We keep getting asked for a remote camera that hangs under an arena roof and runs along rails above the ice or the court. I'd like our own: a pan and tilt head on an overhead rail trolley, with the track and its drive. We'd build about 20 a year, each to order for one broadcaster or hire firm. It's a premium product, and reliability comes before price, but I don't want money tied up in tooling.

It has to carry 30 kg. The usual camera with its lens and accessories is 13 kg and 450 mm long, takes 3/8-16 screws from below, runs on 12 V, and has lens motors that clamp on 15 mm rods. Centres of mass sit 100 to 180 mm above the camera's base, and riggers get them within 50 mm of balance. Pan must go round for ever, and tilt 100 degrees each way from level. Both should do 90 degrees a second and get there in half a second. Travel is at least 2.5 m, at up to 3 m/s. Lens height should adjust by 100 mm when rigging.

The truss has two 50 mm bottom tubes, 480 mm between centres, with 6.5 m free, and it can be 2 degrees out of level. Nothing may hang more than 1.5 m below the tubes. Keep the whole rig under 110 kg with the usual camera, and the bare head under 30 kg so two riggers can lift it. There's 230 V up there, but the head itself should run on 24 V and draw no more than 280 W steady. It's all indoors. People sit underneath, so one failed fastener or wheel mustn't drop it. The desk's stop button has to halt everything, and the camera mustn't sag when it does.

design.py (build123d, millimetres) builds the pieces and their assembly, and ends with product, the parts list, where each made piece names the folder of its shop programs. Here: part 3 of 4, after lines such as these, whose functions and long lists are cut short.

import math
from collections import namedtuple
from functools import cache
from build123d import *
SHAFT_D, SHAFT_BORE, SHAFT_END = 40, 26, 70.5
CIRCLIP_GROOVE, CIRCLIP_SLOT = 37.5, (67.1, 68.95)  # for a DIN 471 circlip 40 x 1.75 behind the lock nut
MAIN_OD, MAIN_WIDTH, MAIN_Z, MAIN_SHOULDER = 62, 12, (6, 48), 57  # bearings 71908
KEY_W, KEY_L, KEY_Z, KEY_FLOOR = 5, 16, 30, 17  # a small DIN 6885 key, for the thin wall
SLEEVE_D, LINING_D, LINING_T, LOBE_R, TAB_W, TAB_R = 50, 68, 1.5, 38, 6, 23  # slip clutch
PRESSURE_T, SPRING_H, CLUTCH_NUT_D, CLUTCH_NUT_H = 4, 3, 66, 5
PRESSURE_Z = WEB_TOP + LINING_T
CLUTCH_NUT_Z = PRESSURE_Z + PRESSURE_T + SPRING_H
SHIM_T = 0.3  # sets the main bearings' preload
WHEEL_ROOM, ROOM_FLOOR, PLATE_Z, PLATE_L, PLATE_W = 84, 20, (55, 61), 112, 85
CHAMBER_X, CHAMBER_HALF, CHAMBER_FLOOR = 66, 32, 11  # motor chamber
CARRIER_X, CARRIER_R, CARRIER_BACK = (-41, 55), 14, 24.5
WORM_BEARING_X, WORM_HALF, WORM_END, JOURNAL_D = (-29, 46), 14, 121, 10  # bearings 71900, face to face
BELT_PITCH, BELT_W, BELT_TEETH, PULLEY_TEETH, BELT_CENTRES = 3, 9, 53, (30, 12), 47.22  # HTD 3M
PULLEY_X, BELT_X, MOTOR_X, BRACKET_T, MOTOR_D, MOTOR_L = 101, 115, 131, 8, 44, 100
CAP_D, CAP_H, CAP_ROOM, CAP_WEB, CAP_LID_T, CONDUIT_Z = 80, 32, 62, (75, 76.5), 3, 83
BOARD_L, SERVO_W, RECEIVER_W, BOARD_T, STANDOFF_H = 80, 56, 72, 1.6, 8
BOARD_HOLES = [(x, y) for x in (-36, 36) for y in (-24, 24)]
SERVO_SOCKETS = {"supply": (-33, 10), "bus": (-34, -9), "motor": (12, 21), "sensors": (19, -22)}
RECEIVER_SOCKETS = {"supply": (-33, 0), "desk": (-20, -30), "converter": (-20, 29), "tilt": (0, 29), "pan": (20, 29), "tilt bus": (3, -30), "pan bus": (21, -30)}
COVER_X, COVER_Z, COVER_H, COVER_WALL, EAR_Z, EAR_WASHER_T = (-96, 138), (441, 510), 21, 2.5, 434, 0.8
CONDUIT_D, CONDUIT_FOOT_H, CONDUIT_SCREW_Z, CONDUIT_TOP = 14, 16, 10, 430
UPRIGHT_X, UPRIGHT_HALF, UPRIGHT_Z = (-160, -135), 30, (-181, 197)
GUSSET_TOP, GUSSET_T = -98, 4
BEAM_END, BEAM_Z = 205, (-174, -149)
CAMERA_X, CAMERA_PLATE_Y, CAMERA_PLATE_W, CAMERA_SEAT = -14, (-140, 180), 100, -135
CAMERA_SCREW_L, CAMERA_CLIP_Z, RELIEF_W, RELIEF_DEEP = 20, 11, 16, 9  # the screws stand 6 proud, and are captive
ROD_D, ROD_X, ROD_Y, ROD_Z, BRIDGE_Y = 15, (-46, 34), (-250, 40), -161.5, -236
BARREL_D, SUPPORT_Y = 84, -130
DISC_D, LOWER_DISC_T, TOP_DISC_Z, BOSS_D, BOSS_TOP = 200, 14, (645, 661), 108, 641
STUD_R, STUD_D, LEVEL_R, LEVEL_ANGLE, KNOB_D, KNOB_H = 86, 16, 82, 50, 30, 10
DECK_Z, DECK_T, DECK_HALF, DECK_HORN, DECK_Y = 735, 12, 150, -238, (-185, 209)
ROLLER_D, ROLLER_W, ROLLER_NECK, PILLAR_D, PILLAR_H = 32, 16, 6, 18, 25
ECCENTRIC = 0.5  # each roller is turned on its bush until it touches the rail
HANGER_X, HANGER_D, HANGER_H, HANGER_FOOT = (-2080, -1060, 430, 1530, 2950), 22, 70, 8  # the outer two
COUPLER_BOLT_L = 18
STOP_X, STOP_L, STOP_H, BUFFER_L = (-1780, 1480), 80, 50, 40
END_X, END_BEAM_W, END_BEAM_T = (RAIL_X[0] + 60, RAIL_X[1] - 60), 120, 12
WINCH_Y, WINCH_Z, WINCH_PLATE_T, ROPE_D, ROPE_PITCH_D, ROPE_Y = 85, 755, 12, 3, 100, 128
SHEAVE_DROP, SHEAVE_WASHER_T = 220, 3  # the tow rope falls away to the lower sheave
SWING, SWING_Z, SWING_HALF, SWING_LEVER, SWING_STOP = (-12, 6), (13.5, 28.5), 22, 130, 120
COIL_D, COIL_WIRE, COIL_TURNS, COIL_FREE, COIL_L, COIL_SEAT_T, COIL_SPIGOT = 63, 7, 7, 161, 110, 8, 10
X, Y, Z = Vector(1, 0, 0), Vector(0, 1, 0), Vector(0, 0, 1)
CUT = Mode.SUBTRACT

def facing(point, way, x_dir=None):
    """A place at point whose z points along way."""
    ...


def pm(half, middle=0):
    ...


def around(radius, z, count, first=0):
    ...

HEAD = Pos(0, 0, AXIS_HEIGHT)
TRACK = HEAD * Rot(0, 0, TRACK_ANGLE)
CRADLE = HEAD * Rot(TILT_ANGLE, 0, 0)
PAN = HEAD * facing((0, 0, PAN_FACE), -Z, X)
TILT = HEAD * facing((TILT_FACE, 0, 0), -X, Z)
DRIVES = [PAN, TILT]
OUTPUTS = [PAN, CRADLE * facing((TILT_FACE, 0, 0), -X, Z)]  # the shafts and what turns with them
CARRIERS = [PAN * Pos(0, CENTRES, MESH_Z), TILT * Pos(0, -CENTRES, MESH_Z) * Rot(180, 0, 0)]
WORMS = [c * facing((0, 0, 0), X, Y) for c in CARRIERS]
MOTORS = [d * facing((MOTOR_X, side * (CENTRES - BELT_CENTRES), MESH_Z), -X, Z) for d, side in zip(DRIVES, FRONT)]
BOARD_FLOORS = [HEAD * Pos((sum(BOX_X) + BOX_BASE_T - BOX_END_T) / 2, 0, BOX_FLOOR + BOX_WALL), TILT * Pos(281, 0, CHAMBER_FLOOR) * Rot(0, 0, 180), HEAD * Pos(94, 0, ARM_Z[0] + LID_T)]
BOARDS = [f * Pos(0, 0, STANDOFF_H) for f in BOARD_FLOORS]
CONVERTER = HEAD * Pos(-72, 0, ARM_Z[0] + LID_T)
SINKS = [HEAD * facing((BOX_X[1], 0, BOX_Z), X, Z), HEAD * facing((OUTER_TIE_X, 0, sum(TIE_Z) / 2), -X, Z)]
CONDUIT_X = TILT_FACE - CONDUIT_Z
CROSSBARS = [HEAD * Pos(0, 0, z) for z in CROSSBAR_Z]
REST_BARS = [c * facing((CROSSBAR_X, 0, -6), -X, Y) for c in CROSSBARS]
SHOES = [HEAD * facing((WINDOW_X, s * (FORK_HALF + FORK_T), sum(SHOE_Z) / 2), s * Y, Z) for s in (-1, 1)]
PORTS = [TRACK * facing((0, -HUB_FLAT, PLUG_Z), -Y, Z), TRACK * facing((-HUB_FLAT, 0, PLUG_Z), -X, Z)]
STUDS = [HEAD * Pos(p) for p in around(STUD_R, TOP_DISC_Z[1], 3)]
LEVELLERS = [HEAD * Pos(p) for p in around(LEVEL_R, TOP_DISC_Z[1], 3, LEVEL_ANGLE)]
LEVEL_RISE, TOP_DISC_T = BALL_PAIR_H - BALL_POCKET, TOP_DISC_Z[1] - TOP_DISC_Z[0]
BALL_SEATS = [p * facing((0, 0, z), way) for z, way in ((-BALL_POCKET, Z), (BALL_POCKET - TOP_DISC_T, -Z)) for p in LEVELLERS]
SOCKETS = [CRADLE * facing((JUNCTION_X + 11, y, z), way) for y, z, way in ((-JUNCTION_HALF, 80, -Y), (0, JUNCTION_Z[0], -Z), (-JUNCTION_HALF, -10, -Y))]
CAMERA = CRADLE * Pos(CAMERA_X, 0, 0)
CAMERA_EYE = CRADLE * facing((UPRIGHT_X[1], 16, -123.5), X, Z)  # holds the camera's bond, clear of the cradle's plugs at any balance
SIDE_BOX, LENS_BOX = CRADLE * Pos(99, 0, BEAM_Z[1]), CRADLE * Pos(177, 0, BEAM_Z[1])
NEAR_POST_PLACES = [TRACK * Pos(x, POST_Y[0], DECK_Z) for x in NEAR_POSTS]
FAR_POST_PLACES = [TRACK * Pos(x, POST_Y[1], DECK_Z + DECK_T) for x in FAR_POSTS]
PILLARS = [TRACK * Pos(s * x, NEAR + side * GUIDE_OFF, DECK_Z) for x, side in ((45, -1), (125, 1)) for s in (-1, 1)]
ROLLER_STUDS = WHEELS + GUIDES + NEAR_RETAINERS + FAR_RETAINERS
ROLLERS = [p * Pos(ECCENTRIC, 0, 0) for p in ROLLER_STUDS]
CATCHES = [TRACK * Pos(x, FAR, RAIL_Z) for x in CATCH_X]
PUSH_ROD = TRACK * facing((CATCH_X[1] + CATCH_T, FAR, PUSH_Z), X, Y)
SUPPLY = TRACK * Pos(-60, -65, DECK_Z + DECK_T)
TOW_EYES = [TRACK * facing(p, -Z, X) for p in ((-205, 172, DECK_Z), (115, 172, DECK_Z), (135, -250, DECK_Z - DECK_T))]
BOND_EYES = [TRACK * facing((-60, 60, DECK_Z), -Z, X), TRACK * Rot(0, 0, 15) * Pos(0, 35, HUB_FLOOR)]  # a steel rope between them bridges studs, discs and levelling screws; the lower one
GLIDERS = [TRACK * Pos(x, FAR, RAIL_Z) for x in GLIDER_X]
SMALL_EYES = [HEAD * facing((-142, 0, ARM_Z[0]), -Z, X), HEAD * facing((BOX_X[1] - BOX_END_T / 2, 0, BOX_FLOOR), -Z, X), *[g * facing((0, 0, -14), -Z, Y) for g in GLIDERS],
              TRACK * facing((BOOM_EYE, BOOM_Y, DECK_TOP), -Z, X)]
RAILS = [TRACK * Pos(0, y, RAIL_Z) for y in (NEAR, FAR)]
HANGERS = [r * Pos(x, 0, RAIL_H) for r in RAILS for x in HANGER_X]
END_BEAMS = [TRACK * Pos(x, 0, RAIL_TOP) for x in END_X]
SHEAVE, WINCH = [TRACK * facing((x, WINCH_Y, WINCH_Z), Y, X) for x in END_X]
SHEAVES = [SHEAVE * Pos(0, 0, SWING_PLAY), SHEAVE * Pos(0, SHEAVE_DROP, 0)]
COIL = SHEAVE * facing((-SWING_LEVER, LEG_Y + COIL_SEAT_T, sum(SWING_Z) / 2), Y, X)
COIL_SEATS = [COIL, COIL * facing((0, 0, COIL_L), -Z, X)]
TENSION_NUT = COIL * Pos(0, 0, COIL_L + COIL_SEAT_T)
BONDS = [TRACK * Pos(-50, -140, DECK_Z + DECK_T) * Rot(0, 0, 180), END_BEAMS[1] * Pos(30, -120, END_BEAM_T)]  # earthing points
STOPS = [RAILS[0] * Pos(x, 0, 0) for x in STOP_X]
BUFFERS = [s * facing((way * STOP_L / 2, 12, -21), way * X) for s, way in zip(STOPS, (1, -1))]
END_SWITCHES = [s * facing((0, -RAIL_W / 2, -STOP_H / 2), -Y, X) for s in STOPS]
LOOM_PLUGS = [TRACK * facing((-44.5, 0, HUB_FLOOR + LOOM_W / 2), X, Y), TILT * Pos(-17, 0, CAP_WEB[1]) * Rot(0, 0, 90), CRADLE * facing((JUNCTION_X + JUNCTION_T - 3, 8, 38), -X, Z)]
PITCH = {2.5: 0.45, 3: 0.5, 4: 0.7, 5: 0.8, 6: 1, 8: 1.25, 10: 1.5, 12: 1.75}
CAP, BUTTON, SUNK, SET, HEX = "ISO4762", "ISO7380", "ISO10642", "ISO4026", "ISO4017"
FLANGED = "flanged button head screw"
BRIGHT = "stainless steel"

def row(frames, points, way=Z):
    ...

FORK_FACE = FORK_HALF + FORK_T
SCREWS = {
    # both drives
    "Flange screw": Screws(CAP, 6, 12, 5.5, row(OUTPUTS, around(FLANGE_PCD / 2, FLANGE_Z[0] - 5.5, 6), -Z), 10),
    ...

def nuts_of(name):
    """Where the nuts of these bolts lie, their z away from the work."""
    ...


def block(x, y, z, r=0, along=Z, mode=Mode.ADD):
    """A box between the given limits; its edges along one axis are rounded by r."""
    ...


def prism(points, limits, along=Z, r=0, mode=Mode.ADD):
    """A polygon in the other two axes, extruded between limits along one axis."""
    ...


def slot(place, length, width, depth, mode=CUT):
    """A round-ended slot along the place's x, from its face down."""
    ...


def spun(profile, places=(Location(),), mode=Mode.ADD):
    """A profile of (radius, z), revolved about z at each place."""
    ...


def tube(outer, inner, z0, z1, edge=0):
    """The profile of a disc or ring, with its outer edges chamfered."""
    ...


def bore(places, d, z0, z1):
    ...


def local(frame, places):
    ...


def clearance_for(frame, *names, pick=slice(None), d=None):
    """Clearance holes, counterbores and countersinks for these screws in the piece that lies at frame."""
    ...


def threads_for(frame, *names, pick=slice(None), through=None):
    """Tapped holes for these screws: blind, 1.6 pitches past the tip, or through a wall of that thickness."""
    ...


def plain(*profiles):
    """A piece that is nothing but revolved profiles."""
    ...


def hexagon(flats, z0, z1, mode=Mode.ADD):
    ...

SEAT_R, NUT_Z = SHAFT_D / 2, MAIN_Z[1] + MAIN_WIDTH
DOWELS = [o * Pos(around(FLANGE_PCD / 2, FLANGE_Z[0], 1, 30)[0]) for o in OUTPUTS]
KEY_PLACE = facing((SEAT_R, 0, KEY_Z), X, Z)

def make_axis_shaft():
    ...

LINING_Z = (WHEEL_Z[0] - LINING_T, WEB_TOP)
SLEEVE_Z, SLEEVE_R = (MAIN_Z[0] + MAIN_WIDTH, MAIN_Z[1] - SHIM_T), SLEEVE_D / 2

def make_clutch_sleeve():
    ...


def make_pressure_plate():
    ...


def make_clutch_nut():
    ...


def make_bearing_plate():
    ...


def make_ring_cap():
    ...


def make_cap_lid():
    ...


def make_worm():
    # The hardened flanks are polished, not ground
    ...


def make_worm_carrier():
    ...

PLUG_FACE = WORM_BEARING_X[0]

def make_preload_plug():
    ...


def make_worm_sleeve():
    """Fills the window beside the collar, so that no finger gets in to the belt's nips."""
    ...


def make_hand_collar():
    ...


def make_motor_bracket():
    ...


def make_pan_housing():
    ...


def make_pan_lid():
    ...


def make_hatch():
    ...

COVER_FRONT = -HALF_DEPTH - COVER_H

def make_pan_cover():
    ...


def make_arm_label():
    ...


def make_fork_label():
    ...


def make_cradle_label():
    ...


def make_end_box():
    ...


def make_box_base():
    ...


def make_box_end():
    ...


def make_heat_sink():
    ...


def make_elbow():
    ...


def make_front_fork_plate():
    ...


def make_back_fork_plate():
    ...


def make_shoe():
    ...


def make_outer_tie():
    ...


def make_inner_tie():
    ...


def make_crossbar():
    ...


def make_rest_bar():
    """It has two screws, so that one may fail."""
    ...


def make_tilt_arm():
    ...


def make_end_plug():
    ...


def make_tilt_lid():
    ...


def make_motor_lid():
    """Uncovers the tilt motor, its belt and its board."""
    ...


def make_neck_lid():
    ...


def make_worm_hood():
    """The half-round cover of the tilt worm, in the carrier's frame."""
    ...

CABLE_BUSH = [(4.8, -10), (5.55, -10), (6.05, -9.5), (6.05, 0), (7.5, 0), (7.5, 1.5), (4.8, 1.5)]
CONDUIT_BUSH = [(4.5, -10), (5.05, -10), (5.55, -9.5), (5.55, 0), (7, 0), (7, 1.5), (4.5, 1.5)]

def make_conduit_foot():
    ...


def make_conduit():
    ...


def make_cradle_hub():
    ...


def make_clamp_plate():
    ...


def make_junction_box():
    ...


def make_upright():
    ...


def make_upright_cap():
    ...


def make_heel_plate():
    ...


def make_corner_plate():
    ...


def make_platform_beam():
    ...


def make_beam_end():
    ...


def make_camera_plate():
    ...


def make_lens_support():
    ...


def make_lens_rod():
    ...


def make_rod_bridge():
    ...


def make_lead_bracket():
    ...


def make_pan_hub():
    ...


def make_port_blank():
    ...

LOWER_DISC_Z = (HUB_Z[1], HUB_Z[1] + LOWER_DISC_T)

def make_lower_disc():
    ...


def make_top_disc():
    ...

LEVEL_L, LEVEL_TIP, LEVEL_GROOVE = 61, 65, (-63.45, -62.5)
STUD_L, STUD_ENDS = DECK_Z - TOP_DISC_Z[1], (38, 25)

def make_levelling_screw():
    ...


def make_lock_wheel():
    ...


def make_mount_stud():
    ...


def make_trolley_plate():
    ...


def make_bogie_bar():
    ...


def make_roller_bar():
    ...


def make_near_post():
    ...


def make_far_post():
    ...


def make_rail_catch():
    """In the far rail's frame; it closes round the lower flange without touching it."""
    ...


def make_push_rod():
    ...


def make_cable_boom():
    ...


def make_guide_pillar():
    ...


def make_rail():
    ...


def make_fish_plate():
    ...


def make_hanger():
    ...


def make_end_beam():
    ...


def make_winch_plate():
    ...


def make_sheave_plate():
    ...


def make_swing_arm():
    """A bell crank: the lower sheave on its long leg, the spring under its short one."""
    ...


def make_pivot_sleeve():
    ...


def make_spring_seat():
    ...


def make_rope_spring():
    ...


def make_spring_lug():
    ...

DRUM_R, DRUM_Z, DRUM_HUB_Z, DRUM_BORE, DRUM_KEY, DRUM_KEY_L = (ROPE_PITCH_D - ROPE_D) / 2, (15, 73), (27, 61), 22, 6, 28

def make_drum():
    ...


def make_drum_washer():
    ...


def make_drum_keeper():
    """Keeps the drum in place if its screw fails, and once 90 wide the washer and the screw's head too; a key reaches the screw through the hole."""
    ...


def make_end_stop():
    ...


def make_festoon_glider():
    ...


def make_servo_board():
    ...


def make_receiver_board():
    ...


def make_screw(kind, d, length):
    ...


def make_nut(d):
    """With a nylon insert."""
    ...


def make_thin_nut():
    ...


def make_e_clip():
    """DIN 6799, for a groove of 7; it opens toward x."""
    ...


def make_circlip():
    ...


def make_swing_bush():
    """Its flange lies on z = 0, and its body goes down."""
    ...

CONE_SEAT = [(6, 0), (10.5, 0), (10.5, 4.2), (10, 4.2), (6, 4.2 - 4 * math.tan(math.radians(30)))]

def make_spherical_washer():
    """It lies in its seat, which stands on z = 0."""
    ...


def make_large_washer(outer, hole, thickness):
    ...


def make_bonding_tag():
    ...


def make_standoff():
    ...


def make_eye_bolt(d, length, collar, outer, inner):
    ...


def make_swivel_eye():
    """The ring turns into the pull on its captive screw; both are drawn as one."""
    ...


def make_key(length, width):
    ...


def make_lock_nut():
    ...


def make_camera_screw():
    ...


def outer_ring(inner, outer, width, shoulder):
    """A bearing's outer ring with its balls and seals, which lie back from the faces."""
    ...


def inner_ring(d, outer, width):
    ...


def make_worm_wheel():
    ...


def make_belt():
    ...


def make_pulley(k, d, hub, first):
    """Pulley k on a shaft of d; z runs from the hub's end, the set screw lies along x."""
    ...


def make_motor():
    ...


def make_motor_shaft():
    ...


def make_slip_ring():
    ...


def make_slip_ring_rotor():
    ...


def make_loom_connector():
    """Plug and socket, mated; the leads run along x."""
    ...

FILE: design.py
def make_home_switch():
    with BuildPart() as switch:
        block((LOBE_R + 1, CHAMBER_X), pm(4), (ROOM_FLOOR, ROOM_FLOOR + 7.5), 1)
        threads_for(PAN, "Switch screw", pick=slice(2), through=7.5)
    return switch.part


def make_converter():
    with BuildPart() as converter:
        block(pm(13), pm(25.5), (0, 12), 1.5)
        threads_for(CONVERTER, "Converter screw")
    return converter.part


def make_winch_motor():
    with BuildPart() as motor:
        block(pm(52), pm(52), (-95, 0), 10)
        block(pm(55), pm(55), (-235, -95), 14)
        spun([(0, -280), (42, -280), (45, -277), (45, -235), (0, -235)])  # brake and encoder
        spun(tube(69.98, 0, 0, 6))
        spun(tube(24, 0, 0, 22), [facing((55, 0, -200), X)])  # socket
        bore([Location()], 30.1, -60.1, 6)
        threads_for(WINCH, "Winch screw")
    return motor.part


DRUM_KEY_PLACE = facing((DRUM_BORE / 2 - 3.5, 0, sum(DRUM_HUB_Z) / 2), X, Z)


def make_winch_shaft():
    with BuildPart() as shaft:
        spun([(0, -60), (15, -60), (15, DRUM_HUB_Z[0]), (DRUM_BORE / 2, DRUM_HUB_Z[0]), (DRUM_BORE / 2, 60), (0, 60)])
        slot(DRUM_KEY_PLACE * Pos(0, 0, 4), DRUM_KEY_L, DRUM_KEY, 4)
        threads_for(WINCH, "Drum screw")
    return shaft.part


SHEAVE_Z = ROPE_Y - WINCH_Y
SHEAVE_HUB = [(6.1, SWING_Z[1]), (16, SWING_Z[1]), (16, SHEAVE_Z - 8.1), (12, SHEAVE_Z - 8.1), (12, SHEAVE_Z + 8.1), (16, SHEAVE_Z + 8.1), (16, 56), (6.1, 56)]
SHEAVE_WHEEL = [(12.05, SHEAVE_Z - 8), (55, SHEAVE_Z - 8), (55, SHEAVE_Z - 5), (DRUM_R, SHEAVE_Z - 1.6), (DRUM_R, SHEAVE_Z + 1.6), (55, SHEAVE_Z + 5), (55, SHEAVE_Z + 8), (12.05, SHEAVE_Z + 8)]
ROLLER_END = ROLLER_NECK + ROLLER_W


def make_roller_stud():
    """The screw, and the eccentric bush that it clamps, as one."""
    with BuildPart() as stud:
        spun([(0, -14), (3.4, -14), (4, -13.4), (4, 0), (0, 0)])
        spun([(0, 0), (7, 0), (7, ROLLER_NECK + 1), (6, ROLLER_NECK + 1), (6, ROLLER_END - 2), (7, ROLLER_END - 2), (7, ROLLER_END), (0, ROLLER_END)], [Pos(ECCENTRIC, 0, 0)])
        hexagon(16, 0, ROLLER_NECK - 0.5)
        hexagon(5, ROLLER_END - 4, ROLLER_END, CUT)
    return stud.part


ROLLER = [(7.5, ROLLER_NECK + 1.05), *tube(ROLLER_D, 15, ROLLER_NECK, ROLLER_END, 1), (7.5, ROLLER_END - 2.05), (6.05, ROLLER_END - 2.05), (6.05, ROLLER_NECK + 1.05)]
BUFFER = [(0, -20), (4, -20), (4, 0), (20, 0), (20, BUFFER_L - 4), (16, BUFFER_L), (0, BUFFER_L)]


def make_end_switch():
    with BuildPart() as switch:
        spun(tube(36, 0, 0, 14, 1.5))
        spun(tube(12, 0, 12, 15, 0.5))  # boss of the range setting
        clearance_for(END_SWITCHES[0], "End switch screw", pick=slice(2))
    return switch.part


def make_truss_coupler():
    """Closes round a 50 mm truss tube, which runs along x."""
    with BuildPart() as coupler:
        block(pm(15), pm(22), (0, 30), 3, X)
        spun(tube(64, 0, -15, 15, 1), [facing((0, 0, 45), X)])
        block(pm(12), (-44, -28), (30, 62), 4, X)
        spun(tube(18, 0, 62, 76, 2), [Pos(0, -37, 0)])
        bore([facing((0, 0, 45), X)], 50, -15, 15)
        spun(tube(12, 0, -COUPLER_BOLT_L, 0))  # its own bolt, on which it swivels until that is tight
    return coupler.part


def make_supply_unit():
    with BuildPart() as supply:
        block(pm(92), pm(57), (14, 130), 3)
        for y in range(-50, 51, 20):
            block(pm(102), pm(4, y), (14, 126), 1)
        for x in (-75, 90):
            block(pm(8, x), pm(50), (0, 14))
        threads_for(SUPPLY, "Supply screw")
    return supply.part


# ---------------------------------------------------------------- bought: connectors, camera and lens
def make_main_socket():
    with BuildPart() as socket:
        block(pm(19), pm(19), (0, 3), 3)
        spun(tube(24, 0, -14, 0))
        spun(tube(28, 0, 3, 20))
        bore([Location()], 23, 8, 20)
        block((10.5, 12), pm(1.2), (8, 20))  # key
        clearance_for(PORTS[0], "Port screw", pick=slice(4))
    return socket.part


MAIN_PLUG = [(0, 20), (14, 20), (14, 8), (17, 8), (17, 36), (15, 38), (15, 62), (16, 64), (16, 84), (14, 86), (12, 118), (13, 120), (13, 134), (8, 145), (0, 145)]
SOCKET = [(0, -9), (6, -9), (6, 0), (9, 0), (9, 3), (7, 3), (7, 10), (5, 10), (5, 2), (0, 2)]
PLUG = [(0, 10), (7, 10), (7, 4), (8.5, 4), (8.5, 16), (7, 17), (6, 28), (3.5, 32), (0, 32)]
LENS_AXIS = facing((0, 0, 0), -Y, X)
CAMERA_SCREW_Y = (65, 145)
CAMERA_SCREWS = row(CAMERA, [(0, y, BEAM_Z[1]) for y in CAMERA_SCREW_Y], -Z)
BODY_Y, BODY_Z, LENS_FRONT = (-50, 220), (-105, 90), 215


def screw_heads(y, points, d=5):
    """Heads of a bought unit's own screws, on its front face at (x, z)."""
    spun([(0, 0), (d / 2, 0), (d / 2, 0.6), (d / 4, 1.4), (d / 6, 0.4), (0, 0.4)], [facing((x, y, z), -Y) for x, z in points])


def make_camera_body():
    with BuildPart() as body:
        block((-50, 48), (BODY_Y[0] + 25, BODY_Y[1]), BODY_Z, 6, Y)
        block((-36, 46), (BODY_Y[0], 0), (BODY_Z[0], BODY_Z[1] - 2), 4, Y)
        prism([(-30, 85), (38, 85), (24, 118), (22, 140), (-28, 140)], (BODY_Y[0] + 4, -5), Y, 3)  # viewfinder mount
        block((-8, 2), (BODY_Y[0], BODY_Y[0] + 6), (92, 136), 2, Y)
        block((-40, 20), (130, 200), (85, 118), 5, Y)
        block((-36, 46), (BODY_Y[0], BODY_Y[0] + 1.5), (81, 83), mode=CUT)  # seam of the front cover
        screw_heads(BODY_Y[0], [(x, 74) for x in (-24, 34)])
    return body.part


def make_camera_trim():
    """Base plate, side adaptor, side door and front panel."""
    with BuildPart() as trim:
        block(pm(40), (BODY_Y[0], BODY_Y[1] - 20), (CAMERA_SEAT, BODY_Z[0]), 3, Y)
        block((48, 79), (-10, 170), (BODY_Z[0] + 10, 66), 6, Y)
        block((30, 60), (20, 150), (BODY_Z[0] - 12, BODY_Z[0]))
        block((48, 60), (20, 150), (BODY_Z[0], BODY_Z[0] + 20))
        block((-53, -50), (BODY_Y[0] + 25, 190), (BODY_Z[0] - 12, 60), 6, X)  # side door
        block((-53, -30), (20, 150), (BODY_Z[0] - 12, BODY_Z[0]))
        block((-36, 46), (BODY_Y[0] - 4, BODY_Y[0]), (BODY_Z[0] - 12, -44), 3, Y)  # front panel
        for z in (-96, -78, -60):
            block((-24, 30), (BODY_Y[0] - 7, BODY_Y[0] - 4), pm(5, z), 2, Y)
        screw_heads(BODY_Y[0] - 4, [(x, z) for x in (-30, 39) for z in (-110, -52)])
        bore(local(CAMERA, CAMERA_SCREWS), 9.525, -CAMERA_SCREW_L - 2, 0)
    return trim.part


def make_camera_handle():
    with BuildPart() as handle:
        block((-18, 10), (-5, 150), (124, 142), 6, Y)
        block((-18, 10), (130, 150), (118, 130))
    return handle.part


def make_microphone_ring():
    with BuildPart() as ring:
        block((-56, -36), (-48, -30), (70, 88), 2, Y)
        spun(tube(32, 0, 30, 52, 1), [LENS_AXIS * Pos(-66, 94, 0)])
        bore([LENS_AXIS * Pos(-66, 94, 0)], 22, 28, 54)
    return ring.part


def make_zoom_lens():
    with BuildPart() as lens:
        spun([(0, -BODY_Y[0]), (34, -BODY_Y[0]), (34, 80), (BARREL_D / 2, 84), (BARREL_D / 2, 150), (46, 152), (46, 184), (49, 186), (54, 196), (54, LENS_FRONT), (50, LENS_FRONT), (48, 203), (38, 200), (36, 190), (0, 190)], [LENS_AXIS])
        with BuildSketch(Plane(LENS_AXIS).offset(156)):  # ribs of the focus ring
            with PolarLocations(46, 24):
                Circle(1.5)
        extrude(amount=24)
        with BuildSketch(Plane(LENS_AXIS).offset(62)):  # servo housing
            with Locations((-36, 12)):
                SlotOverall(84, 66, rotation=50)
        extrude(amount=60)
    return lens.part


def make_lens_glass():
    with BuildPart() as glass:
        with BuildSketch(Plane.XZ):
            with BuildLine():
                Polyline((0, 199), (0, 190), (35.5, 190), (35.5, 192))
                RadiusArc((35.5, 192), (0, 199), -94)
            make_face()
        revolve(axis=Axis.Z)
    return glass.part


def make_side_box():
    with BuildPart() as box:
        block(pm(29), pm(72), (0, 184), 4, Y)
        block(pm(26), (-74, -72), (8, 178), 3, Y)
        block(pm(7), pm(7, -10), (184, 190), 1.5)  # socket
        block(pm(29), (-62, -60.5), (183, 184), mode=CUT)  # seam of the top cover
        screw_heads(-74, [(x, z) for x in pm(20) for z in (15, 171)] + [(6, 102)])
        threads_for(SIDE_BOX, "Accessory screw", pick=slice(2))
    return box.part


def make_lens_box():
    with BuildPart() as box:
        block(pm(27), pm(30), (0, 34), 3)
        block((2, 27), pm(24), (34, 56), 3)
        spun(tube(16, 0, 34, 50, 1), [Pos(-13, -10, 0)])
        threads_for(LENS_BOX, "Accessory screw", pick=slice(2, 4))
    return box.part


def rod_clamp(x, y):
    """A lens drive's clamp round a 15 mm rod."""
    block(pm(14, x), y, (ROD_Z - 14, -120), 4, Y)
    bore([facing((x, 0, ROD_Z), Y)], ROD_D - 0.04, *y)


DIAL, ZOOM_PINION = LENS_AXIS * Pos(54, -68, 0), LENS_AXIS * Pos(-66, -52, 0)


def make_focus_drive():
    with BuildPart() as drive:
        block((30, 80), (-218, -156), (-128, -52), 4, Y)
        block((78, 112), (-214, -156), (-130, -40), 4, Y)
        block((46, 68), (-222, -204), (-196, -120), 3, Y)
        rod_clamp(ROD_X[1], (-222, -204))
        spun(tube(22, 0, 158, 178, 1), [LENS_AXIS * Pos(31.5, -37, 0)])  # pinion on the focus ring, without teeth
        block((30, 46), (-178, -158), (-60, -38))
        bore([DIAL], 6, 210, 218)
        block((84, 88), (-214, -212), (-104, -46), mode=CUT)  # seam of the motor's cover
        screw_heads(-218, [(40, -116), (70, -116)], 4)
        screw_heads(-214, [(98, -109), (106, -70)], 4)
    return drive.part


def make_focus_dial():
    with BuildPart() as dial:
        spun(tube(36, 0, 218, 224, 1), [DIAL])
        spun(tube(20, 0, 218, 222, 1), [DIAL * Pos(0, -26, 0)])
        spun(tube(6.02, 0, 211, 218), [DIAL])
        spun(tube(12, 0, 224, 226, 0.5), [DIAL])
        screw_heads(-226, [(DIAL.position.X, DIAL.position.Z)])
        screw_heads(-222, [(DIAL.position.X, DIAL.position.Z - 26)], 4)
    return dial.part


def make_zoom_drive():
    with BuildPart() as drive:
        spun(tube(36, 0, 70, 160, 2), [LENS_AXIS * Pos(-92, -48, 0)])
        prism([(-104, -56), (-62, -44), (-54, -60), (-44, -126), (-72, -126)], (-164, -148), Y, 3)
        spun(tube(40, 0, 138, 148, 1), [LENS_AXIS * Pos(-58, -44, 0)])  # wheel on the zoom ring, without teeth
        rod_clamp(ROD_X[0], (-166, -146))
        bore([ZOOM_PINION], 6, 156, 164)
    return drive.part


def make_zoom_pinion():
    with BuildPart() as pinion:
        spun(tube(22, 0, 164, 178, 1), [ZOOM_PINION])
        spun(tube(6.02, 0, 157, 164), [ZOOM_PINION])
    return pinion.part


# ---------------------------------------------------------------- the product's lists
def screws(name):
    s = SCREWS[name]
    return [place * make_screw(s.kind, s.d, s.length) for place in s.places]


def placed(places, piece, *shifts):
    return [place * Pos(0, 0, z) * piece for place in places for z in shifts or (0,)]


def copies(name, first, last=None):
    return [f"{name}-{k}" for k in range(first, (last or first) + 1)]


def each(*names):
    """All copies of these screws, or the one copy of any other piece."""
    return [c for n in names for c in copies(n, 1, len(SCREWS[n].places) if n in SCREWS else 1)]


def of_drive(k, *names):
    """The copies that belong to drive k: 0 is pan, 1 is tilt."""
    count = lambda n: len(SCREWS[n].places) // 2 if n in SCREWS else 2 if "bearing " in n or n == "Clutch lining" else 1
    return [c for n in names for c in copies(n, k * count(n) + 1, (k + 1) * count(n))]


def point(frame, *at):
    return [round(v, 3) for v in (frame * Pos(*at)).position]


def way(frame, *along):
    return [round(v, 6) for v in (frame * Pos(*(along or (0, 0, 1)))).position - frame.position]


def made(name, finish, material="aluminium 6061-T6", **more):
    return {name: {"folder": name.lower().replace(" ", "_"), "material": material, "finish": finish, **more}}


def bought(name, what, finish, grams=None, material=None, **more):
    return {name: {"bought": what, "finish": finish, **({"grams": grams} if grams else {}), **({"material": material} if material else {}), **more}}


def thread(male, d, start, end, pitch=None):
    return {"male": male, "d": d, "pitch": pitch or PITCH[d], "from": list(start), "to": list(end)}


def tapped_for(frame, name, pick=slice(None), depth=None):
    s = SCREWS[name]
    return [thread(False, s.d, point(p, 0, 0, -s.grip), point(p, 0, 0, -(s.grip + depth if depth else s.length + 1.6 * PITCH[s.d]))) for p in local(frame, s.places[pick])]


def put(what, source=None, travel=60, **more):
    return {"put": [what] if isinstance(what, str) else what, **({"from": source, "travel": travel} if source else {}), **more}


def driven(name, only=None):
    """The steps that drive these screws, one for each direction."""
    steps = {}
    for copy, place in zip(each(name), SCREWS[name].places):
        if only is None or copy in only:
            steps.setdefault(tuple(way(place)), []).append(copy)
    return [put(names, list(source), SCREWS[name].length + 1) for source, names in steps.items()]


def group(name, *steps):
    return {"group": name, "steps": list(steps)}


def board_steps(k, board_copy, standoff_screws, floor):
    up = way(BOARDS[k])
    return [put(copies("Standoff", 4 * k + 1, 4 * k + 4), up, floor), *standoff_screws, put(board_copy, up, floor), *driven("Board screw", copies("Board screw", 4 * k + 1, 4 * k + 4))]


def drive_groups(k):
    """What is built aside for drive k."""
    one = lambda *names: of_drive(k, *names)
    up, along, down, back = way(DRIVES[k]), way(DRIVES[k], 1, 0, 0), way(DRIVES[k], 0, 0, -1), way(DRIVES[k], -1, 0, 0)
    rings = lambda name, i: [one(name + " inner")[i], one(name + " outer")[i]]
    return [
        group(f"clutch {k}", put(one("Clutch sleeve")), *[put(c, up, 25) for c in one("Clutch lining")[:1] + one("Worm wheel") + one("Clutch lining")[1:] + one("Pressure plate", "Disc spring", "Clutch nut")],
              *driven("Clutch nut screw", one("Clutch nut screw"))),
        group(f"spindle {k}", put(one("Axis shaft")), put(one("Dowel"), down, 10)),
        group(f"worm {k}", put(one("Worm")), put(rings("Worm bearing", 0), back, 10), put(rings("Worm bearing", 1), along, 80)),
        group(f"carrier {k}", put(one("Worm carrier")), put(f"@worm {k}", back, 165), put(one("Preload plug"), back, 15), put(one("Worm sleeve"), along, 75), put(one("Hand collar"), along, 50),
              *driven("Collar screw", one("Collar screw")), put(one("Worm pulley", "Worm pulley screw"), along, 25)),
        group(f"motor {k}", put(one("Motor bracket")), put(one("Motor", "Motor shaft"), along, 35), *driven("Motor screw", one("Motor screw")), put(one("Motor pulley", "Motor pulley screw"), back, 25)),
    ]


def drive_steps(k):
    """Drive k goes into its housing. The first bearing is pressed by its outer ring; the shaft then slides through it."""
    one = lambda *names: of_drive(k, *names)
    fasten = lambda name: driven(name, one(name))
    rings = lambda i: [one("Main bearing inner")[i], one("Main bearing outer")[i]]
    up, down = way(DRIVES[k]), way(DRIVES[k], 0, 0, -1)
    return [put(rings(0), down, 20), put(one("Home switch"), up, 90), *fasten("Switch screw"), put(f"@spindle {k}", down, 80), put(one("Shaft key"), path=[way(OUTPUTS[k], 6, 0, 0), way(OUTPUTS[k], 0, 0, 90)]),
            put(f"@clutch {k}", up, 90), put(one("Preload shim"), up, 60), put(one("Bearing plate"), up, 60), *fasten("Plate screw"),
            put(rings(1), up, 60), put(one("Lock nut"), up, 50), put(one("Shaft circlip"), up, 50), put(one("Slip ring", "Slip ring rotor"), up, 95), *fasten("Ring screw"),
            put(f"@carrier {k}", [0, -1, 0], 45), *fasten("Carrier screw"), put(f"@motor {k}", up, 100), *fasten("Bracket screw"), put(one("Belt"), in_place="wound"),  # looped over the pulleys' ends
            put(one("Ring cap"), up, 50), *([put("Loom connector-2", up, 20)] if k else []), put(one("Cap lid"), up, 20), *fasten("Cap screw")]

def cable(d, finish, *runs):
    """runs: (body, frame, points), in order along the cable."""
    stops = [(body, Vector(point(frame, *p))) for body, frame, points in runs for p in points]
    ahead = lambda k: (stops[k + 1][1] - stops[k][1]).normalized() if 0 <= k < len(stops) - 1 else Vector()
    return {"d": d, "finish": finish, "through": [[body, list(p), [round(v, 4) for v in (ahead(k - 1) + ahead(k)).normalized()]] for k, (body, p) in enumerate(stops)]}


def plugged(k, socket, sense=1, straight=12):
    """The end of a cable that leaves a socket of board k (sense 1) or arrives at it (-1)."""
    x, y = (RECEIVER_SOCKETS if k == 2 else SERVO_SOCKETS)[socket]
    return "tilt arm" if k == 1 else "upper arm", BOARDS[k], [(x, y, BOARD_T), (x, y, BOARD_T + straight)][::sense]


BLACK, SLATE, GREY, CLEAR = "#1d2027 anodised aluminium", "#343a45 anodised aluminium", "#626b78 anodised aluminium", "aluminium"
CABLE, SIGNAL, PALE, EARTH, STEEL_ROPE = "black rubber", "grey plastic", "#d5d8d6 plastic", "#6fa32e plastic", "steel"
BEARING_STEEL, SHAFT_STEEL, STAINLESS = "bearing steel 100Cr6", "alloy steel 42CrMo4", "stainless steel 303"
MAIN_BEARING = "sealed angular contact ball bearing 71908, 40 x 62 x 12"
WORM_BEARING = "sealed angular contact ball bearing 71900, 10 x 22 x 6"
SERVO = "DC servo motor 24 V 80 W, 3000 rpm, 0.25 N m, with encoder"
SLIP_RING = "capsule slip ring 25 mm, 24 ways: 4 x 10 A, 18 x 2 A, 75 ohm video"
WINCH_UNIT = "geared servo motor 1.5 kW, planetary 5:1, 600 rpm, 23 N m, with encoder and spring brake"
TRACK_ROLLER = "stud track roller 32 x 16, M8, with eccentric bush, cast polyurethane tyre on ball bearings, 700 N running, 1500 N at rest"
SWIVEL_EYE = "swivel eye bolt M8 x 11, 300 kg in any direction"
ROPE_SHEAVE = "wire rope sheave 110 mm for 3 mm rope, on ball bearings"
CAMERA_UNIT = "portable broadcast camera 12 V with zoom lens and base plate"
FOCUS_UNIT, ZOOM_UNIT = "focus drive 12 V with clamp for 15 mm rod", "zoom drive 12 V with clamp for 15 mm rod"
PULLEYS = [f"timing pulley HTD 3M, {n} teeth, 9 mm belt, bore {d}" for n, d in zip(PULLEY_TEETH, (10, 6))]
OUTPUT_PIECES = ("Axis shaft", "Main bearing inner", "Shaft key", "Dowel", "Clutch sleeve", "Clutch lining", "Worm wheel", "Pressure plate", "Disc spring", "Clutch nut", "Clutch nut screw",
                 "Preload shim", "Lock nut", "Shaft circlip", "Slip ring", "Ring screw", "Flange screw")
HOUSED_PIECES = ("Main bearing outer", "Bearing plate", "Plate screw", "Slip ring rotor", "Ring cap", "Cap lid", "Cap screw", "Worm carrier", "Worm bearing outer", "Preload plug", "Carrier screw",
                 "Motor", "Motor bracket", "Motor screw", "Bracket screw", "Belt", "Home switch", "Switch screw")
WORM_PIECES = ("Worm", "Worm bearing inner", "Worm sleeve", "Hand collar", "Collar screw", "Worm pulley", "Worm pulley screw")
ROTOR_PIECES = ("Motor shaft", "Motor pulley", "Motor pulley screw")
AXES, HOUSINGS = ("pan", "tilt"), ("upper arm", "tilt arm")
WORM_PULLEYS = [w * Pos(0, 0, PULLEY_X) for w in WORMS]
MOTOR_PULLEYS = [c * facing((PULLEY_X, -BELT_CENTRES, 0), X, d) for c, d in zip(CARRIERS, (Z, -Z))]
LABELS = [HEAD * facing((-16, COVER_FRONT, 473), -Y, X), HEAD * facing((-241.5, -FORK_FACE, 386), -Y, Z), CRADLE * facing((sum(UPRIGHT_X) / 2, -UPRIGHT_HALF, 40), -Y, Z)]
STUD_NUTS = [s * Pos(0, 0, STUD_L + DECK_T) for s in STUDS] + [s * facing((0, 0, TOP_DISC_Z[0] - TOP_DISC_Z[1]), -Z) for s in STUDS]
LEVEL_CLIPS = [p * Pos(0, 0, LEVEL_RISE + LEVEL_GROOVE[0]) * Rot(0, 0, LEVEL_ANGLE + 180 + 120 * k) for k, p in enumerate(LEVELLERS)]
CAMERA_CLIPS = [CAMERA * Pos(0, y, BEAM_Z[1] + CAMERA_CLIP_Z) * Rot(0, 0, a) for y, a in zip(CAMERA_SCREW_Y, (-90, 90))]
RAIL_NUTS = nuts_of("Hanger bolt") + nuts_of("Beam bolt") + nuts_of("Stop bolt")
ALONG, ACROSS, UP, DOWN = way(TRACK, 1, 0, 0), way(TRACK, 0, 1, 0), [0, 0, 1], [0, 0, -1]
BACK_ALONG, OUTWARD, LEFT, RIGHT, FORE, AFT = way(TRACK, -1, 0, 0), way(TRACK, 0, -1, 0), [-1, 0, 0], [1, 0, 0], way(CRADLE, 0, -1, 0), way(CRADLE, 0, 1, 0)
ABOVE, BELOW = way(CRADLE), way(CRADLE, 0, 0, -1)
ROPE_LOW, ROPE_HIGH = WINCH_Z - ROPE_PITCH_D / 2, WINCH_Z + ROPE_PITCH_D / 2
TOW_RING = (-380, ROPE_Y - 15, 630)
ROPE_WRAP = around(ROPE_PITCH_D / 2 + 0.2, SHEAVE_Z, 12)
WINCH_SOCKET = (END_X[1] + 77, -115, 760)
HANGER_NUTS, SHEAVE_NUTS = 2 * len(HANGERS), nuts_of("Sheave bolt") + nuts_of("Swing bolt")
WIND = math.degrees(2 / ROPE_PITCH_D)  # the drum's degrees for each mm of travel
ASIDE = [[0, 0, -COIL_SPIGOT - 2], [80 * v for v in ACROSS]]  # off the spring's spigot, and away from the plate

if __name__ == "__main__":
    assembly = Compound(children=[
        *placed(RAILS, make_rail()),  # Rail
        RAILS[1] * make_fish_plate(),  # Fish plate-1
        *placed(HANGERS, make_hanger()),  # Hanger
        *placed(HANGERS, make_truss_coupler(), HANGER_H),  # Truss coupler
        *placed(END_BEAMS, make_end_beam()),  # End beam
        WINCH * make_winch_plate(),  # Winch plate-1
        WINCH * make_winch_motor(),  # Winch motor-1
        WINCH * make_winch_shaft(),  # Winch shaft-1
        WINCH * DRUM_KEY_PLACE * make_key(DRUM_KEY_L, DRUM_KEY),  # Drum key-1
        WINCH * make_drum(),  # Drum-1
        WINCH * make_drum_washer(),  # Drum washer-1
        WINCH * make_drum_keeper(),  # Drum keeper-1
        SHEAVE * make_sheave_plate(),  # Sheave plate-1
        SHEAVE * make_pivot_sleeve(),  # Pivot sleeve-1
        SHEAVE * facing((0, 0, SWING_Z[0]), -Z, X) * make_swing_bush(),  # Swing bush-1
        SHEAVE * make_swing_arm(),  # Swing arm-1
        *placed(COIL_SEATS, make_spring_seat()),  # Spring seat
        COIL * make_rope_spring(),  # Rope spring-1
        SHEAVE * make_spring_lug(),  # Spring lug-1
        TENSION_NUT * make_nut(8),  # Tension nut-1
        *placed(SHEAVES, plain(SHEAVE_HUB)),  # Sheave hub
        *placed(SHEAVES, plain(SHEAVE_WHEEL)),  # Sheave
        *placed(SHEAVE_NUTS, make_large_washer(37, 13, SHEAVE_WASHER_T), -SHEAVE_WASHER_T),  # Sheave washer
        *placed(SHEAVE_NUTS, make_nut(12)),  # Sheave nut
        *placed(BONDS, make_bonding_tag()),  # Bonding tag
        *placed(STOPS, make_end_stop()),  # End stop
        *placed(BUFFERS, plain(BUFFER)),  # Buffer
        *placed(END_SWITCHES, make_end_switch()),  # End switch
        *placed(RAIL_NUTS, make_nut(6)),  # Rail nut
        *placed(GLIDERS, make_festoon_glider()),  # Festoon glider
        TRACK * make_trolley_plate(),  # Trolley plate-1
        TRACK * make_bogie_bar(),  # Bogie bar-1
        TRACK * make_roller_bar(),  # Roller bar-1
        *placed(NEAR_POST_PLACES, make_near_post()),  # Near post
        *placed(FAR_POST_PLACES, make_far_post()),  # Far post
        *placed(PILLARS, make_guide_pillar()),  # Guide pillar
        *placed(ROLLER_STUDS, make_roller_stud()),  # Roller stud
        *placed(ROLLERS, plain(ROLLER)),  # Roller
        *placed(CATCHES, make_rail_catch()),  # Rail catch
        PUSH_ROD * make_push_rod(),  # Push rod-1
        TRACK * make_cable_boom(),  # Cable boom-1
        *placed(TOW_EYES, make_swivel_eye()),  # Tow eye
        *placed(BOND_EYES, make_swivel_eye()),  # Bond eye
        *placed(SMALL_EYES, make_eye_bolt(5, 10, 11, 21, 12)),  # Small eye
        SUPPLY * make_supply_unit(),  # Supply unit-1
        *placed(STUDS, make_mount_stud()),  # Mount stud
        *placed(STUD_NUTS, make_nut(10)),  # Stud nut
        HEAD * make_top_disc(),  # Top disc-1
        *placed(BALL_SEATS, plain(CONE_SEAT)),  # Cone seat
        *placed(BALL_SEATS, make_spherical_washer()),  # Spherical washer
        *placed(LEVELLERS, make_levelling_screw(), LEVEL_RISE),  # Levelling screw
        *placed(LEVELLERS, make_lock_wheel(), -TOP_DISC_T - LEVEL_RISE),  # Lock wheel
        *placed(LEVELLERS, make_thin_nut(), LOWER_DISC_Z[1] - TOP_DISC_Z[1]),  # Jam nut
        *placed(LEVEL_CLIPS, make_e_clip()),  # Levelling clip
        HEAD * make_lower_disc(),  # Lower disc-1
        TRACK * make_pan_hub(),  # Pan hub-1
        PORTS[0] * make_main_socket(),  # Main socket-1
        PORTS[0] * plain(MAIN_PLUG),  # Main plug-1
        PORTS[1] * make_port_blank(),  # Port blank-1
        *placed(OUTPUTS, make_axis_shaft()),  # Axis shaft
        *placed(OUTPUTS, inner_ring(SHAFT_D, 48.6, MAIN_WIDTH), *MAIN_Z),  # Main bearing inner
        *placed(DRIVES, outer_ring(48.7, MAIN_OD, MAIN_WIDTH, 55), *MAIN_Z),  # Main bearing outer
        *placed([o * KEY_PLACE for o in OUTPUTS], make_key(KEY_L, KEY_W), KEY_FLOOR - SEAT_R),  # Shaft key
        *placed(DOWELS, plain(tube(4, 0, 0, 10, 0.4)), -5),  # Dowel
        *placed(OUTPUTS, make_clutch_sleeve()),  # Clutch sleeve
        *placed(OUTPUTS, plain(tube(LINING_D, SLEEVE_D + 0.2, 0, LINING_T)), *LINING_Z),  # Clutch lining
        *placed(OUTPUTS, make_worm_wheel()),  # Worm wheel
        *placed(OUTPUTS, make_pressure_plate(), PRESSURE_Z),  # Pressure plate
        *placed(OUTPUTS, plain([(25.2, 0.5), (26.2, 0.5), (33, 0), (34, 0), (34, 2.5), (33, 2.5), (26.2, SPRING_H), (25.2, SPRING_H)]), PRESSURE_Z + PRESSURE_T),  # Disc spring
        *placed(OUTPUTS, make_clutch_nut(), CLUTCH_NUT_Z),  # Clutch nut
        *placed(OUTPUTS, plain(tube(50, SHAFT_D + 0.1, 0, SHIM_T)), SLEEVE_Z[1]),  # Preload shim
        *placed(OUTPUTS, make_lock_nut(), NUT_Z),  # Lock nut
        *placed(OUTPUTS, make_circlip(), CIRCLIP_SLOT[0]),  # Shaft circlip
        *placed(DRIVES, make_bearing_plate()),  # Bearing plate
        *placed(OUTPUTS, make_slip_ring()),  # Slip ring
        *placed(DRIVES, make_slip_ring_rotor()),  # Slip ring rotor
        *placed(DRIVES, make_ring_cap()),  # Ring cap
        *placed(LOOM_PLUGS, make_loom_connector()),  # Loom connector
        PAN * facing((CAP_D / 2, 0, CONDUIT_Z), X) * plain(CABLE_BUSH),  # Cable bush-1
        *placed(DRIVES, make_cap_lid()),  # Cap lid
        *placed(DRIVES, make_home_switch()),  # Home switch
        *placed(CARRIERS, make_worm_carrier()),  # Worm carrier
        *placed(WORMS, make_worm()),  # Worm
        *placed(WORMS, inner_ring(JOURNAL_D, 13.8, 6), *WORM_BEARING_X),  # Worm bearing inner
        *placed(WORMS, outer_ring(13.9, 22, 6, 18), *WORM_BEARING_X),  # Worm bearing outer
        *placed(WORMS, make_preload_plug()),  # Preload plug
        *placed(WORMS, make_worm_sleeve()),  # Worm sleeve
        *placed(WORMS, make_hand_collar()),  # Hand collar
        *placed(WORM_PULLEYS, make_pulley(0, JOURNAL_D, 20, 0)),  # Worm pulley
        *placed([p * facing((JOURNAL_D / 2 + 4.5, 0, 4), X) for p in WORM_PULLEYS], make_screw(SET, 4, 5)),  # Worm pulley screw
        *placed([w * Pos(0, 0, BELT_X) for w in WORMS], make_belt()),  # Belt
        *placed(MOTORS, make_motor_bracket()),  # Motor bracket
        *placed(MOTORS, make_motor()),  # Motor
        *placed(MOTORS, make_motor_shaft()),  # Motor shaft
        *placed(MOTOR_PULLEYS, make_pulley(1, 6, 15, 15)),  # Motor pulley
        *placed([p * facing((7.5, 0, 4), X) for p in MOTOR_PULLEYS], make_screw(SET, 4, 5)),  # Motor pulley screw
        *placed(BOARDS[:2], make_servo_board()),  # Servo board
        BOARDS[2] * make_receiver_board(),  # Receiver board-1
        *placed([f * Pos(x, y, 0) for f in BOARD_FLOORS for x, y in BOARD_HOLES], make_standoff()),  # Standoff
        CONVERTER * make_converter(),  # Converter-1
        PAN * make_pan_housing(),  # Pan housing-1
        HEAD * make_pan_lid(),  # Pan lid-1
        HEAD * make_hatch(),  # Hatch-1
        HEAD * make_pan_cover(),  # Pan cover-1
        *placed(SCREWS["Cover screw"].places, make_large_washer(9, 3.2, EAR_WASHER_T), -EAR_WASHER_T),  # Cover washer
        LABELS[0] * make_arm_label(),  # Arm label-1
        HEAD * make_end_box(),  # End box-1
        HEAD * make_box_base(),  # Box base-1
        HEAD * make_box_end(),  # Box end-1
        *placed(SINKS, make_heat_sink()),  # Heat sink
        HEAD * make_elbow(),  # Elbow-1
        HEAD * make_front_fork_plate(),  # Front fork plate-1
        HEAD * make_back_fork_plate(),  # Back fork plate-1
        LABELS[1] * make_fork_label(),  # Fork label-1
        HEAD * make_outer_tie(),  # Outer tie-1
        HEAD * make_inner_tie(),  # Inner tie-1
        *placed(CROSSBARS, make_crossbar()),  # Crossbar
        *placed(REST_BARS, make_rest_bar()),  # Rest bar
        TILT * make_tilt_arm(),  # Tilt arm-1
        TILT * make_tilt_lid(),  # Tilt lid-1
        TILT * make_motor_lid(),  # Motor lid-1
        TILT * make_neck_lid(),  # Neck lid-1
        TILT * make_end_plug(),  # End plug-1
        CARRIERS[1] * make_worm_hood(),  # Worm hood-1
        *placed(SHOES, make_shoe()),  # Shoe
        HEAD * Pos(CONDUIT_X, 0, CAP_D / 2) * make_conduit_foot(),  # Conduit foot-1
        HEAD * Pos(CONDUIT_X, 0, CAP_D / 2 + 3) * make_conduit(),  # Conduit-1
        HEAD * Pos(CONDUIT_X, 0, CONDUIT_TOP) * plain(CONDUIT_BUSH),  # Conduit bush-1
        CRADLE * make_cradle_hub(),  # Cradle hub-1
        CRADLE * make_clamp_plate(),  # Clamp plate-1
        CRADLE * make_junction_box(),  # Junction box-1
        *placed(SOCKETS, plain(SOCKET)),  # Cradle socket
        *placed(SOCKETS, plain(PLUG)),  # Cradle plug
        CRADLE * make_upright(),  # Upright-1
        CRADLE * make_upright_cap(),  # Upright cap-1
        CRADLE * make_heel_plate(),  # Heel plate-1
        LABELS[2] * make_cradle_label(),  # Cradle label-1
        *placed([CRADLE, CRADLE * Pos(0, 2 * UPRIGHT_HALF + GUSSET_T, 0)], make_corner_plate()),  # Corner plate
        CRADLE * make_platform_beam(),  # Platform beam-1
        CRADLE * make_beam_end(),  # Beam end-1
        CAMERA * make_camera_plate(),  # Camera plate-1
        CAMERA * make_lens_support(),  # Lens support-1
        *placed([CRADLE * facing((x, ROD_Y[0], ROD_Z), Y) for x in ROD_X], make_lens_rod()),  # Lens rod
        CRADLE * make_rod_bridge(),  # Rod bridge-1
        CRADLE * make_lead_bracket(),  # Lead bracket-1
        CAMERA_EYE * make_swivel_eye(),  # Camera eye-1
        *placed(CAMERA_SCREWS, make_camera_screw()),  # Camera screw
        *placed(CAMERA_CLIPS, make_e_clip()),  # Camera clip
        CAMERA * make_camera_body(),  # Camera-1
        CAMERA * make_camera_trim(),  # Camera base-1
        CAMERA * make_camera_handle(),  # Camera handle-1
        CAMERA * make_microphone_ring(),  # Microphone ring-1
        CAMERA * make_zoom_lens(),  # Zoom lens-1
        CAMERA * LENS_AXIS * make_lens_glass(),  # Lens glass-1
        SIDE_BOX * make_side_box(),  # Camera adaptor-1
        LENS_BOX * make_lens_box(),  # Lens amplifier-1
        CRADLE * make_focus_drive(),  # Focus drive-1
        CRADLE * make_focus_dial(),  # Focus dial-1
        CRADLE * make_zoom_drive(),  # Zoom drive-1
        CRADLE * make_zoom_pinion(),  # Zoom pinion-1
        *screws("Flange screw"),  # Flange screw
        *screws("Plate screw"),  # Plate screw
        *screws("Ring screw"),  # Ring screw
        *screws("Cap screw"),  # Cap screw
        *screws("Carrier screw"),  # Carrier screw
        *screws("Switch screw"),  # Switch screw
        *screws("Motor screw"),  # Motor screw
        *screws("Bracket screw"),  # Bracket screw
        *screws("Collar screw"),  # Collar screw
        *screws("Clutch nut screw"),  # Clutch nut screw
        *screws("Standoff screw"),  # Standoff screw
        *screws("Box standoff screw"),  # Box standoff screw
        *screws("Neck standoff screw"),  # Neck standoff screw
        *screws("Board screw"),  # Board screw
        *screws("Converter screw"),  # Converter screw
        *screws("Pan lid screw"),  # Pan lid screw
        *screws("Hatch screw"),  # Hatch screw
        *screws("Cover screw"),  # Cover screw
        *screws("Earth screw"),  # Earth screw
        *screws("Box base screw"),  # Box base screw
        *screws("Box screw"),  # Box screw
        *screws("Sink screw"),  # Sink screw
        *screws("Spigot screw"),  # Spigot screw
        *screws("Gusset screw"),  # Gusset screw
        *screws("Seam screw"),  # Seam screw
        *screws("Tie screw"),  # Tie screw
        *screws("Outer tie screw"),  # Outer tie screw
        *screws("Crossbar screw"),  # Crossbar screw
        *screws("Foot screw"),  # Foot screw
        *screws("Shoe bolt"),  # Shoe bolt
        *screws("Shoe screw"),  # Shoe screw
        *screws("Clamp bolt"),  # Clamp bolt
        *screws("Tilt lid screw"),  # Tilt lid screw
        *screws("Hood screw"),  # Hood screw
        *screws("Conduit screw"),  # Conduit screw
        *screws("End plug screw"),  # End plug screw
        *screws("Balance screw"),  # Balance screw
        *screws("Junction screw"),  # Junction screw
        *screws("Upright cap screw"),  # Upright cap screw
        *screws("Tongue screw"),  # Tongue screw
        *screws("Heel screw"),  # Heel screw
        *screws("Corner screw"),  # Corner screw
        *screws("Platform screw"),  # Platform screw
        *screws("Beam end screw"),  # Beam end screw
        *screws("Rod screw"),  # Rod screw
        *screws("Support screw"),  # Support screw
        *screws("Accessory screw"),  # Accessory screw
        *screws("Lead bracket screw"),  # Lead bracket screw
        *screws("Hub screw"),  # Hub screw
        *screws("Port screw"),  # Port screw
        *screws("Hub rim screw"),  # Hub rim screw
        *screws("Bogie screw"),  # Bogie screw
        *screws("Roller bar screw"),  # Roller bar screw
        *screws("Post screw"),  # Post screw
        *screws("Catch screw"),  # Catch screw
        *screws("Push rod screw"),  # Push rod screw
        *screws("Boom screw"),  # Boom screw
        *screws("Pillar screw"),  # Pillar screw
        *screws("Supply screw"),  # Supply screw
        *screws("Hanger bolt"),  # Hanger bolt
        *screws("Beam bolt"),  # Beam bolt
        *screws("Fish plate screw"),  # Fish plate screw
        *screws("Stop bolt"),  # Stop bolt
        *screws("End switch screw"),  # End switch screw
        *screws("Winch plate screw"),  # Winch plate screw
        *screws("Winch screw"),  # Winch screw
        *screws("Drum screw"),  # Drum screw
        *screws("Keeper screw"),  # Keeper screw
        *screws("Sheave bolt"),  # Sheave bolt
        *screws("Swing bolt"),  # Swing bolt
        *screws("Swing stop screw"),  # Swing stop screw
        *screws("Spring seat screw"),  # Spring seat screw
        *screws("Lug screw"),  # Lug screw
        *screws("Tension screw"),  # Tension screw
        *screws("Bonding screw"),  # Bonding screw
    ])

    product = {
        "name": "Overhead rail robotic camera head",
        "yearly": 20,
        "pieces": {
            **{n: p for name in ("Pan hub", "Port blank", "Pan housing", "Pan lid", "Heat sink", "Elbow", "Tilt arm", "Tilt lid", "Motor lid", "Neck lid", "End plug",
                                 "Conduit", "Conduit foot", "Cradle hub", "Clamp plate", "Junction box", "Upright", "Upright cap", "Corner plate", "Platform beam",
                                 "Camera plate", "Lens support", "Rod bridge") for n, p in made(name, BLACK).items()},
            **{n: p for name in ("Hanger", "End beam", "Winch plate", "Drum", "Sheave plate", "End stop", "Trolley plate", "Bogie bar", "Roller bar",
                                 "Near post", "Far post", "Guide pillar", "Top disc", "Bearing plate", "Ring cap", "Cap lid", "Motor bracket", "Hatch",
                                 "Rest bar", "Drum keeper", "Beam end", "Lead bracket", "Heel plate", "Fish plate", "Swing arm", "Spring seat", "Spring lug", "Rail catch", "Push rod", "Cable boom") for n, p in made(name, CLEAR).items()},
            **{n: p for name in ("Front fork plate", "Back fork plate", "Outer tie", "Inner tie", "Crossbar", "Shoe", "Worm hood") for n, p in made(name, SLATE).items()},
            **{n: p for name in ("Pan cover", "End box", "Box base", "Box end") for n, p in made(name, GREY).items()},
            **{n: p for name in ("Arm label", "Fork label", "Cradle label") for n, p in made(name, "#eef0ee anodised aluminium", "aluminium 5052-H32").items()},
            **made("Rail", CLEAR, "aluminium 6063-T6"),
            **made("Festoon glider", "black plastic", "acetal (POM)"),
            **made("Worm sleeve", "black plastic", "acetal (POM)"),
            **made("Axis shaft", "steel", SHAFT_STEEL, threads=[thread(True, SHAFT_D, (0, 0, NUT_Z + 1), (0, 0, SHAFT_END), 1.5)]),
            **made("Clutch sleeve", "steel", SHAFT_STEEL, threads=[thread(True, SLEEVE_D, (0, 0, CLUTCH_NUT_Z - 2), (0, 0, SLEEVE_Z[1] - 1), 1.5)]),
            **made("Clutch nut", "steel", "steel C45", threads=[thread(False, SLEEVE_D, (0, 0, 0), (0, 0, CLUTCH_NUT_H), 1.5)]),
            **made("Pressure plate", "stainless steel", "stainless steel 304"),
            **made("Worm", "steel", SHAFT_STEEL),
            **made("Worm carrier", CLEAR, threads=[thread(False, 24, (CARRIER_X[0], 0, 0), (CARRIER_X[0] + 8.5, 0, 0), 1)]),
            **made("Preload plug", "brass", "brass C360", threads=[thread(True, 24, (0, 0, PLUG_FACE - 11.5), (0, 0, PLUG_FACE - 5), 1)]),
            **made("Hand collar", BRIGHT, STAINLESS),
            **made("Mount stud", BRIGHT, STAINLESS, threads=[thread(True, 10, (0, 0, -STUD_ENDS[0]), (0, 0, -8)), thread(True, 10, (0, 0, STUD_L + 6), (0, 0, STUD_L + STUD_ENDS[1]))]),
            **made("Levelling screw", "blackened steel", "steel C45", threads=[thread(True, 10, (0, 0, -LEVEL_L), (0, 0, -8))]),
            **made("Lock wheel", "blackened steel", "steel C45", threads=[thread(False, 10, (0, 0, -KNOB_H), (0, 0, 0))]),
            **made("Lower disc", CLEAR, threads=[thread(False, 10, (x, y, LOWER_DISC_Z[0]), (x, y, LOWER_DISC_Z[1])) for x, y, _ in around(LEVEL_R, 0, 3, LEVEL_ANGLE)]),
            **made("Lens rod", BRIGHT, STAINLESS),
            **made("Drum washer", BRIGHT, STAINLESS),
            **made("Pivot sleeve", BRIGHT, STAINLESS),
            **made("Rope spring", "blackened steel", "spring steel"),
            **made("Servo board", "green plastic", "FR4"),
            **made("Receiver board", "green plastic", "FR4"),
            **{name: {"bought": f"{s.kind} M{s.d}x{s.length}", "finish": s.finish} for name, s in SCREWS.items() if s.kind != FLANGED},
            **bought("Clamp bolt", f"{FLANGED} M8 x 10, stainless A2", BRIGHT, 8, "stainless steel 304", threads=[thread(True, 8, (0, 0, -10), (0, 0, 0))]),
            **bought("Rail nut", "ISO7040 M6", "zinc steel"),
            **bought("Stud nut", "ISO7040 M10", BRIGHT),
            **bought("Sheave nut", "ISO7040 M12", "zinc steel"),
            **bought("Tension nut", "ISO7040 M8", "zinc steel"),
            **bought("Jam nut", "ISO4035 M10", "black steel"),
            **bought("Levelling clip", "DIN6799 7", "black steel"),
            **bought("Camera clip", "DIN6799 7", BRIGHT),
            **bought("Shaft circlip", "shaft circlip DIN 471 40 x 1.75, groove 37.5 x 1.85", "blackened steel", 6, "spring steel", flexible=True),
            **bought("Spherical washer", "spherical washer DIN 6319 C 10.5, hardened", "blackened steel", 5, "steel C45"),
            **bought("Cone seat", "conical seat DIN 6319 D 12, hardened", "blackened steel", 6, "steel C45"),
            **bought("Swing bush", "flanged plain bush 20 x 23 x 16.5, flange 30, plastic", "dark grey plastic", 3, "filled pa6 with solid lubricant"),
            **bought("Sheave washer", "large or penny washer ISO7093 M12, 37 x 3, zinc steel", "zinc steel", 22.2, "mild steel"),
            **bought("Cover washer", "large or penny washer ISO7093 M3, 9 x 0.8, zinc steel", "zinc steel", 0.35, "mild steel"),
            **bought("Preload shim", "precision shim ring 40 x 50 x 0.3, in steps of 0.01", "steel", 1.7, "spring steel"),
            **bought("Bonding tag", "bare crimp ring terminal M5, 1.5-2.5 mm2", "tin", 0.76, "copper, tinned"),
            **bought("Dowel", "ISO2338 4x10", "steel"),
            **bought("Shaft key", "parallel key DIN6885 A 5 x 5 x 16, steel C45", "steel", 3, "steel C45"),
            **bought("Drum key", "parallel key DIN6885 A 6 x 6 x 28, steel C45", "steel", 8, "steel C45"),
            **bought("Standoff", "brass board pillar, 8 long, tapped M3 through", "brass", 1.4, "brass", threads=[thread(False, 3, (0, 0, z), (0, 0, STANDOFF_H / 2)) for z in (0, STANDOFF_H)]),
            **{n: p for name in ("Tow eye", "Bond eye", "Camera eye") for n, p in bought(name, SWIVEL_EYE, "zinc steel", 85, "forged alloy steel", threads=[thread(True, 8, (0, 0, -11), (0, 0, 0))]).items()},
            **bought("Small eye", "eye bolt M5, stainless A2", BRIGHT, 9, "stainless steel 304", threads=[thread(True, 5, (0, 0, -10), (0, 0, 0))]),
            **bought("Main bearing inner", MAIN_BEARING, "steel", 45, BEARING_STEEL),
            **bought("Main bearing outer", MAIN_BEARING, "steel", 67, BEARING_STEEL),
            **bought("Worm bearing inner", WORM_BEARING, "steel", 3, BEARING_STEEL),
            **bought("Worm bearing outer", WORM_BEARING, "steel", 6, BEARING_STEEL),
            **bought("Lock nut", "slotted shaft lock nut M40x1.5, 54 x 7, self-locking", "steel", 52, "steel C45", threads=[thread(False, SHAFT_D, (0, 0, 0), (0, 0, 7), 1.5)]),
            **bought("Worm wheel", "throated worm wheel, module 1, 80 teeth, for a 16 mm single right-hand worm, CuSn12Ni, bored and recessed to order", "bronze", 195, "phosphor bronze"),
            **bought("Clutch lining", "carbon friction lining ring 68 x 50 x 1.5, for running in oil or grease", "#33302d plastic", 4, "bakelite"),
            **bought("Disc spring", "torque limiter disc spring 68 x 50.4 x 2.5, 4.05 high when free, 8100 N as set", "blackened steel", 32, "spring steel"),
            **bought("Slip ring", SLIP_RING, "black plastic", 55, "PC"),
            **bought("Slip ring rotor", SLIP_RING, "brass", 20, "brass"),
            **bought("Loom connector", "in-line plug and socket, keyed and latched, 24 ways with crimped contacts, 4 x 10 A", "black plastic", 6, "PA6"),
            **bought("Home switch", "inductive proximity switch 8 x 8, 24 V, range 2 mm", "brass", 12, "brass", threads=tapped_for(PAN, "Switch screw", slice(2), 7.5)),
            **bought("Motor", SERVO, "black paint", 780, "mild steel S235", threads=tapped_for(MOTORS[0], "Motor screw", slice(4))),
            **bought("Motor shaft", SERVO, "steel", 22, "steel C45"),
            **bought("Worm pulley", PULLEYS[0], BLACK, 19, "aluminium 6061", threads=[thread(False, 4, (5, 0, 4), (10, 0, 4))]),
            **bought("Worm pulley screw", PULLEYS[0], "black steel", 0.4, "steel 45H", threads=[thread(True, 4, (0, 0, -5), (0, 0, 0))]),

            **bought("Motor pulley", PULLEYS[1], "aluminium", 5, "aluminium 6061", threads=[thread(False, 4, (3, 0, 4), (7.5, 0, 4))]),
            **bought("Motor pulley screw", PULLEYS[1], "black steel", 0.4, "steel 45H", threads=[thread(True, 4, (0, 0, -5), (0, 0, 0))]),
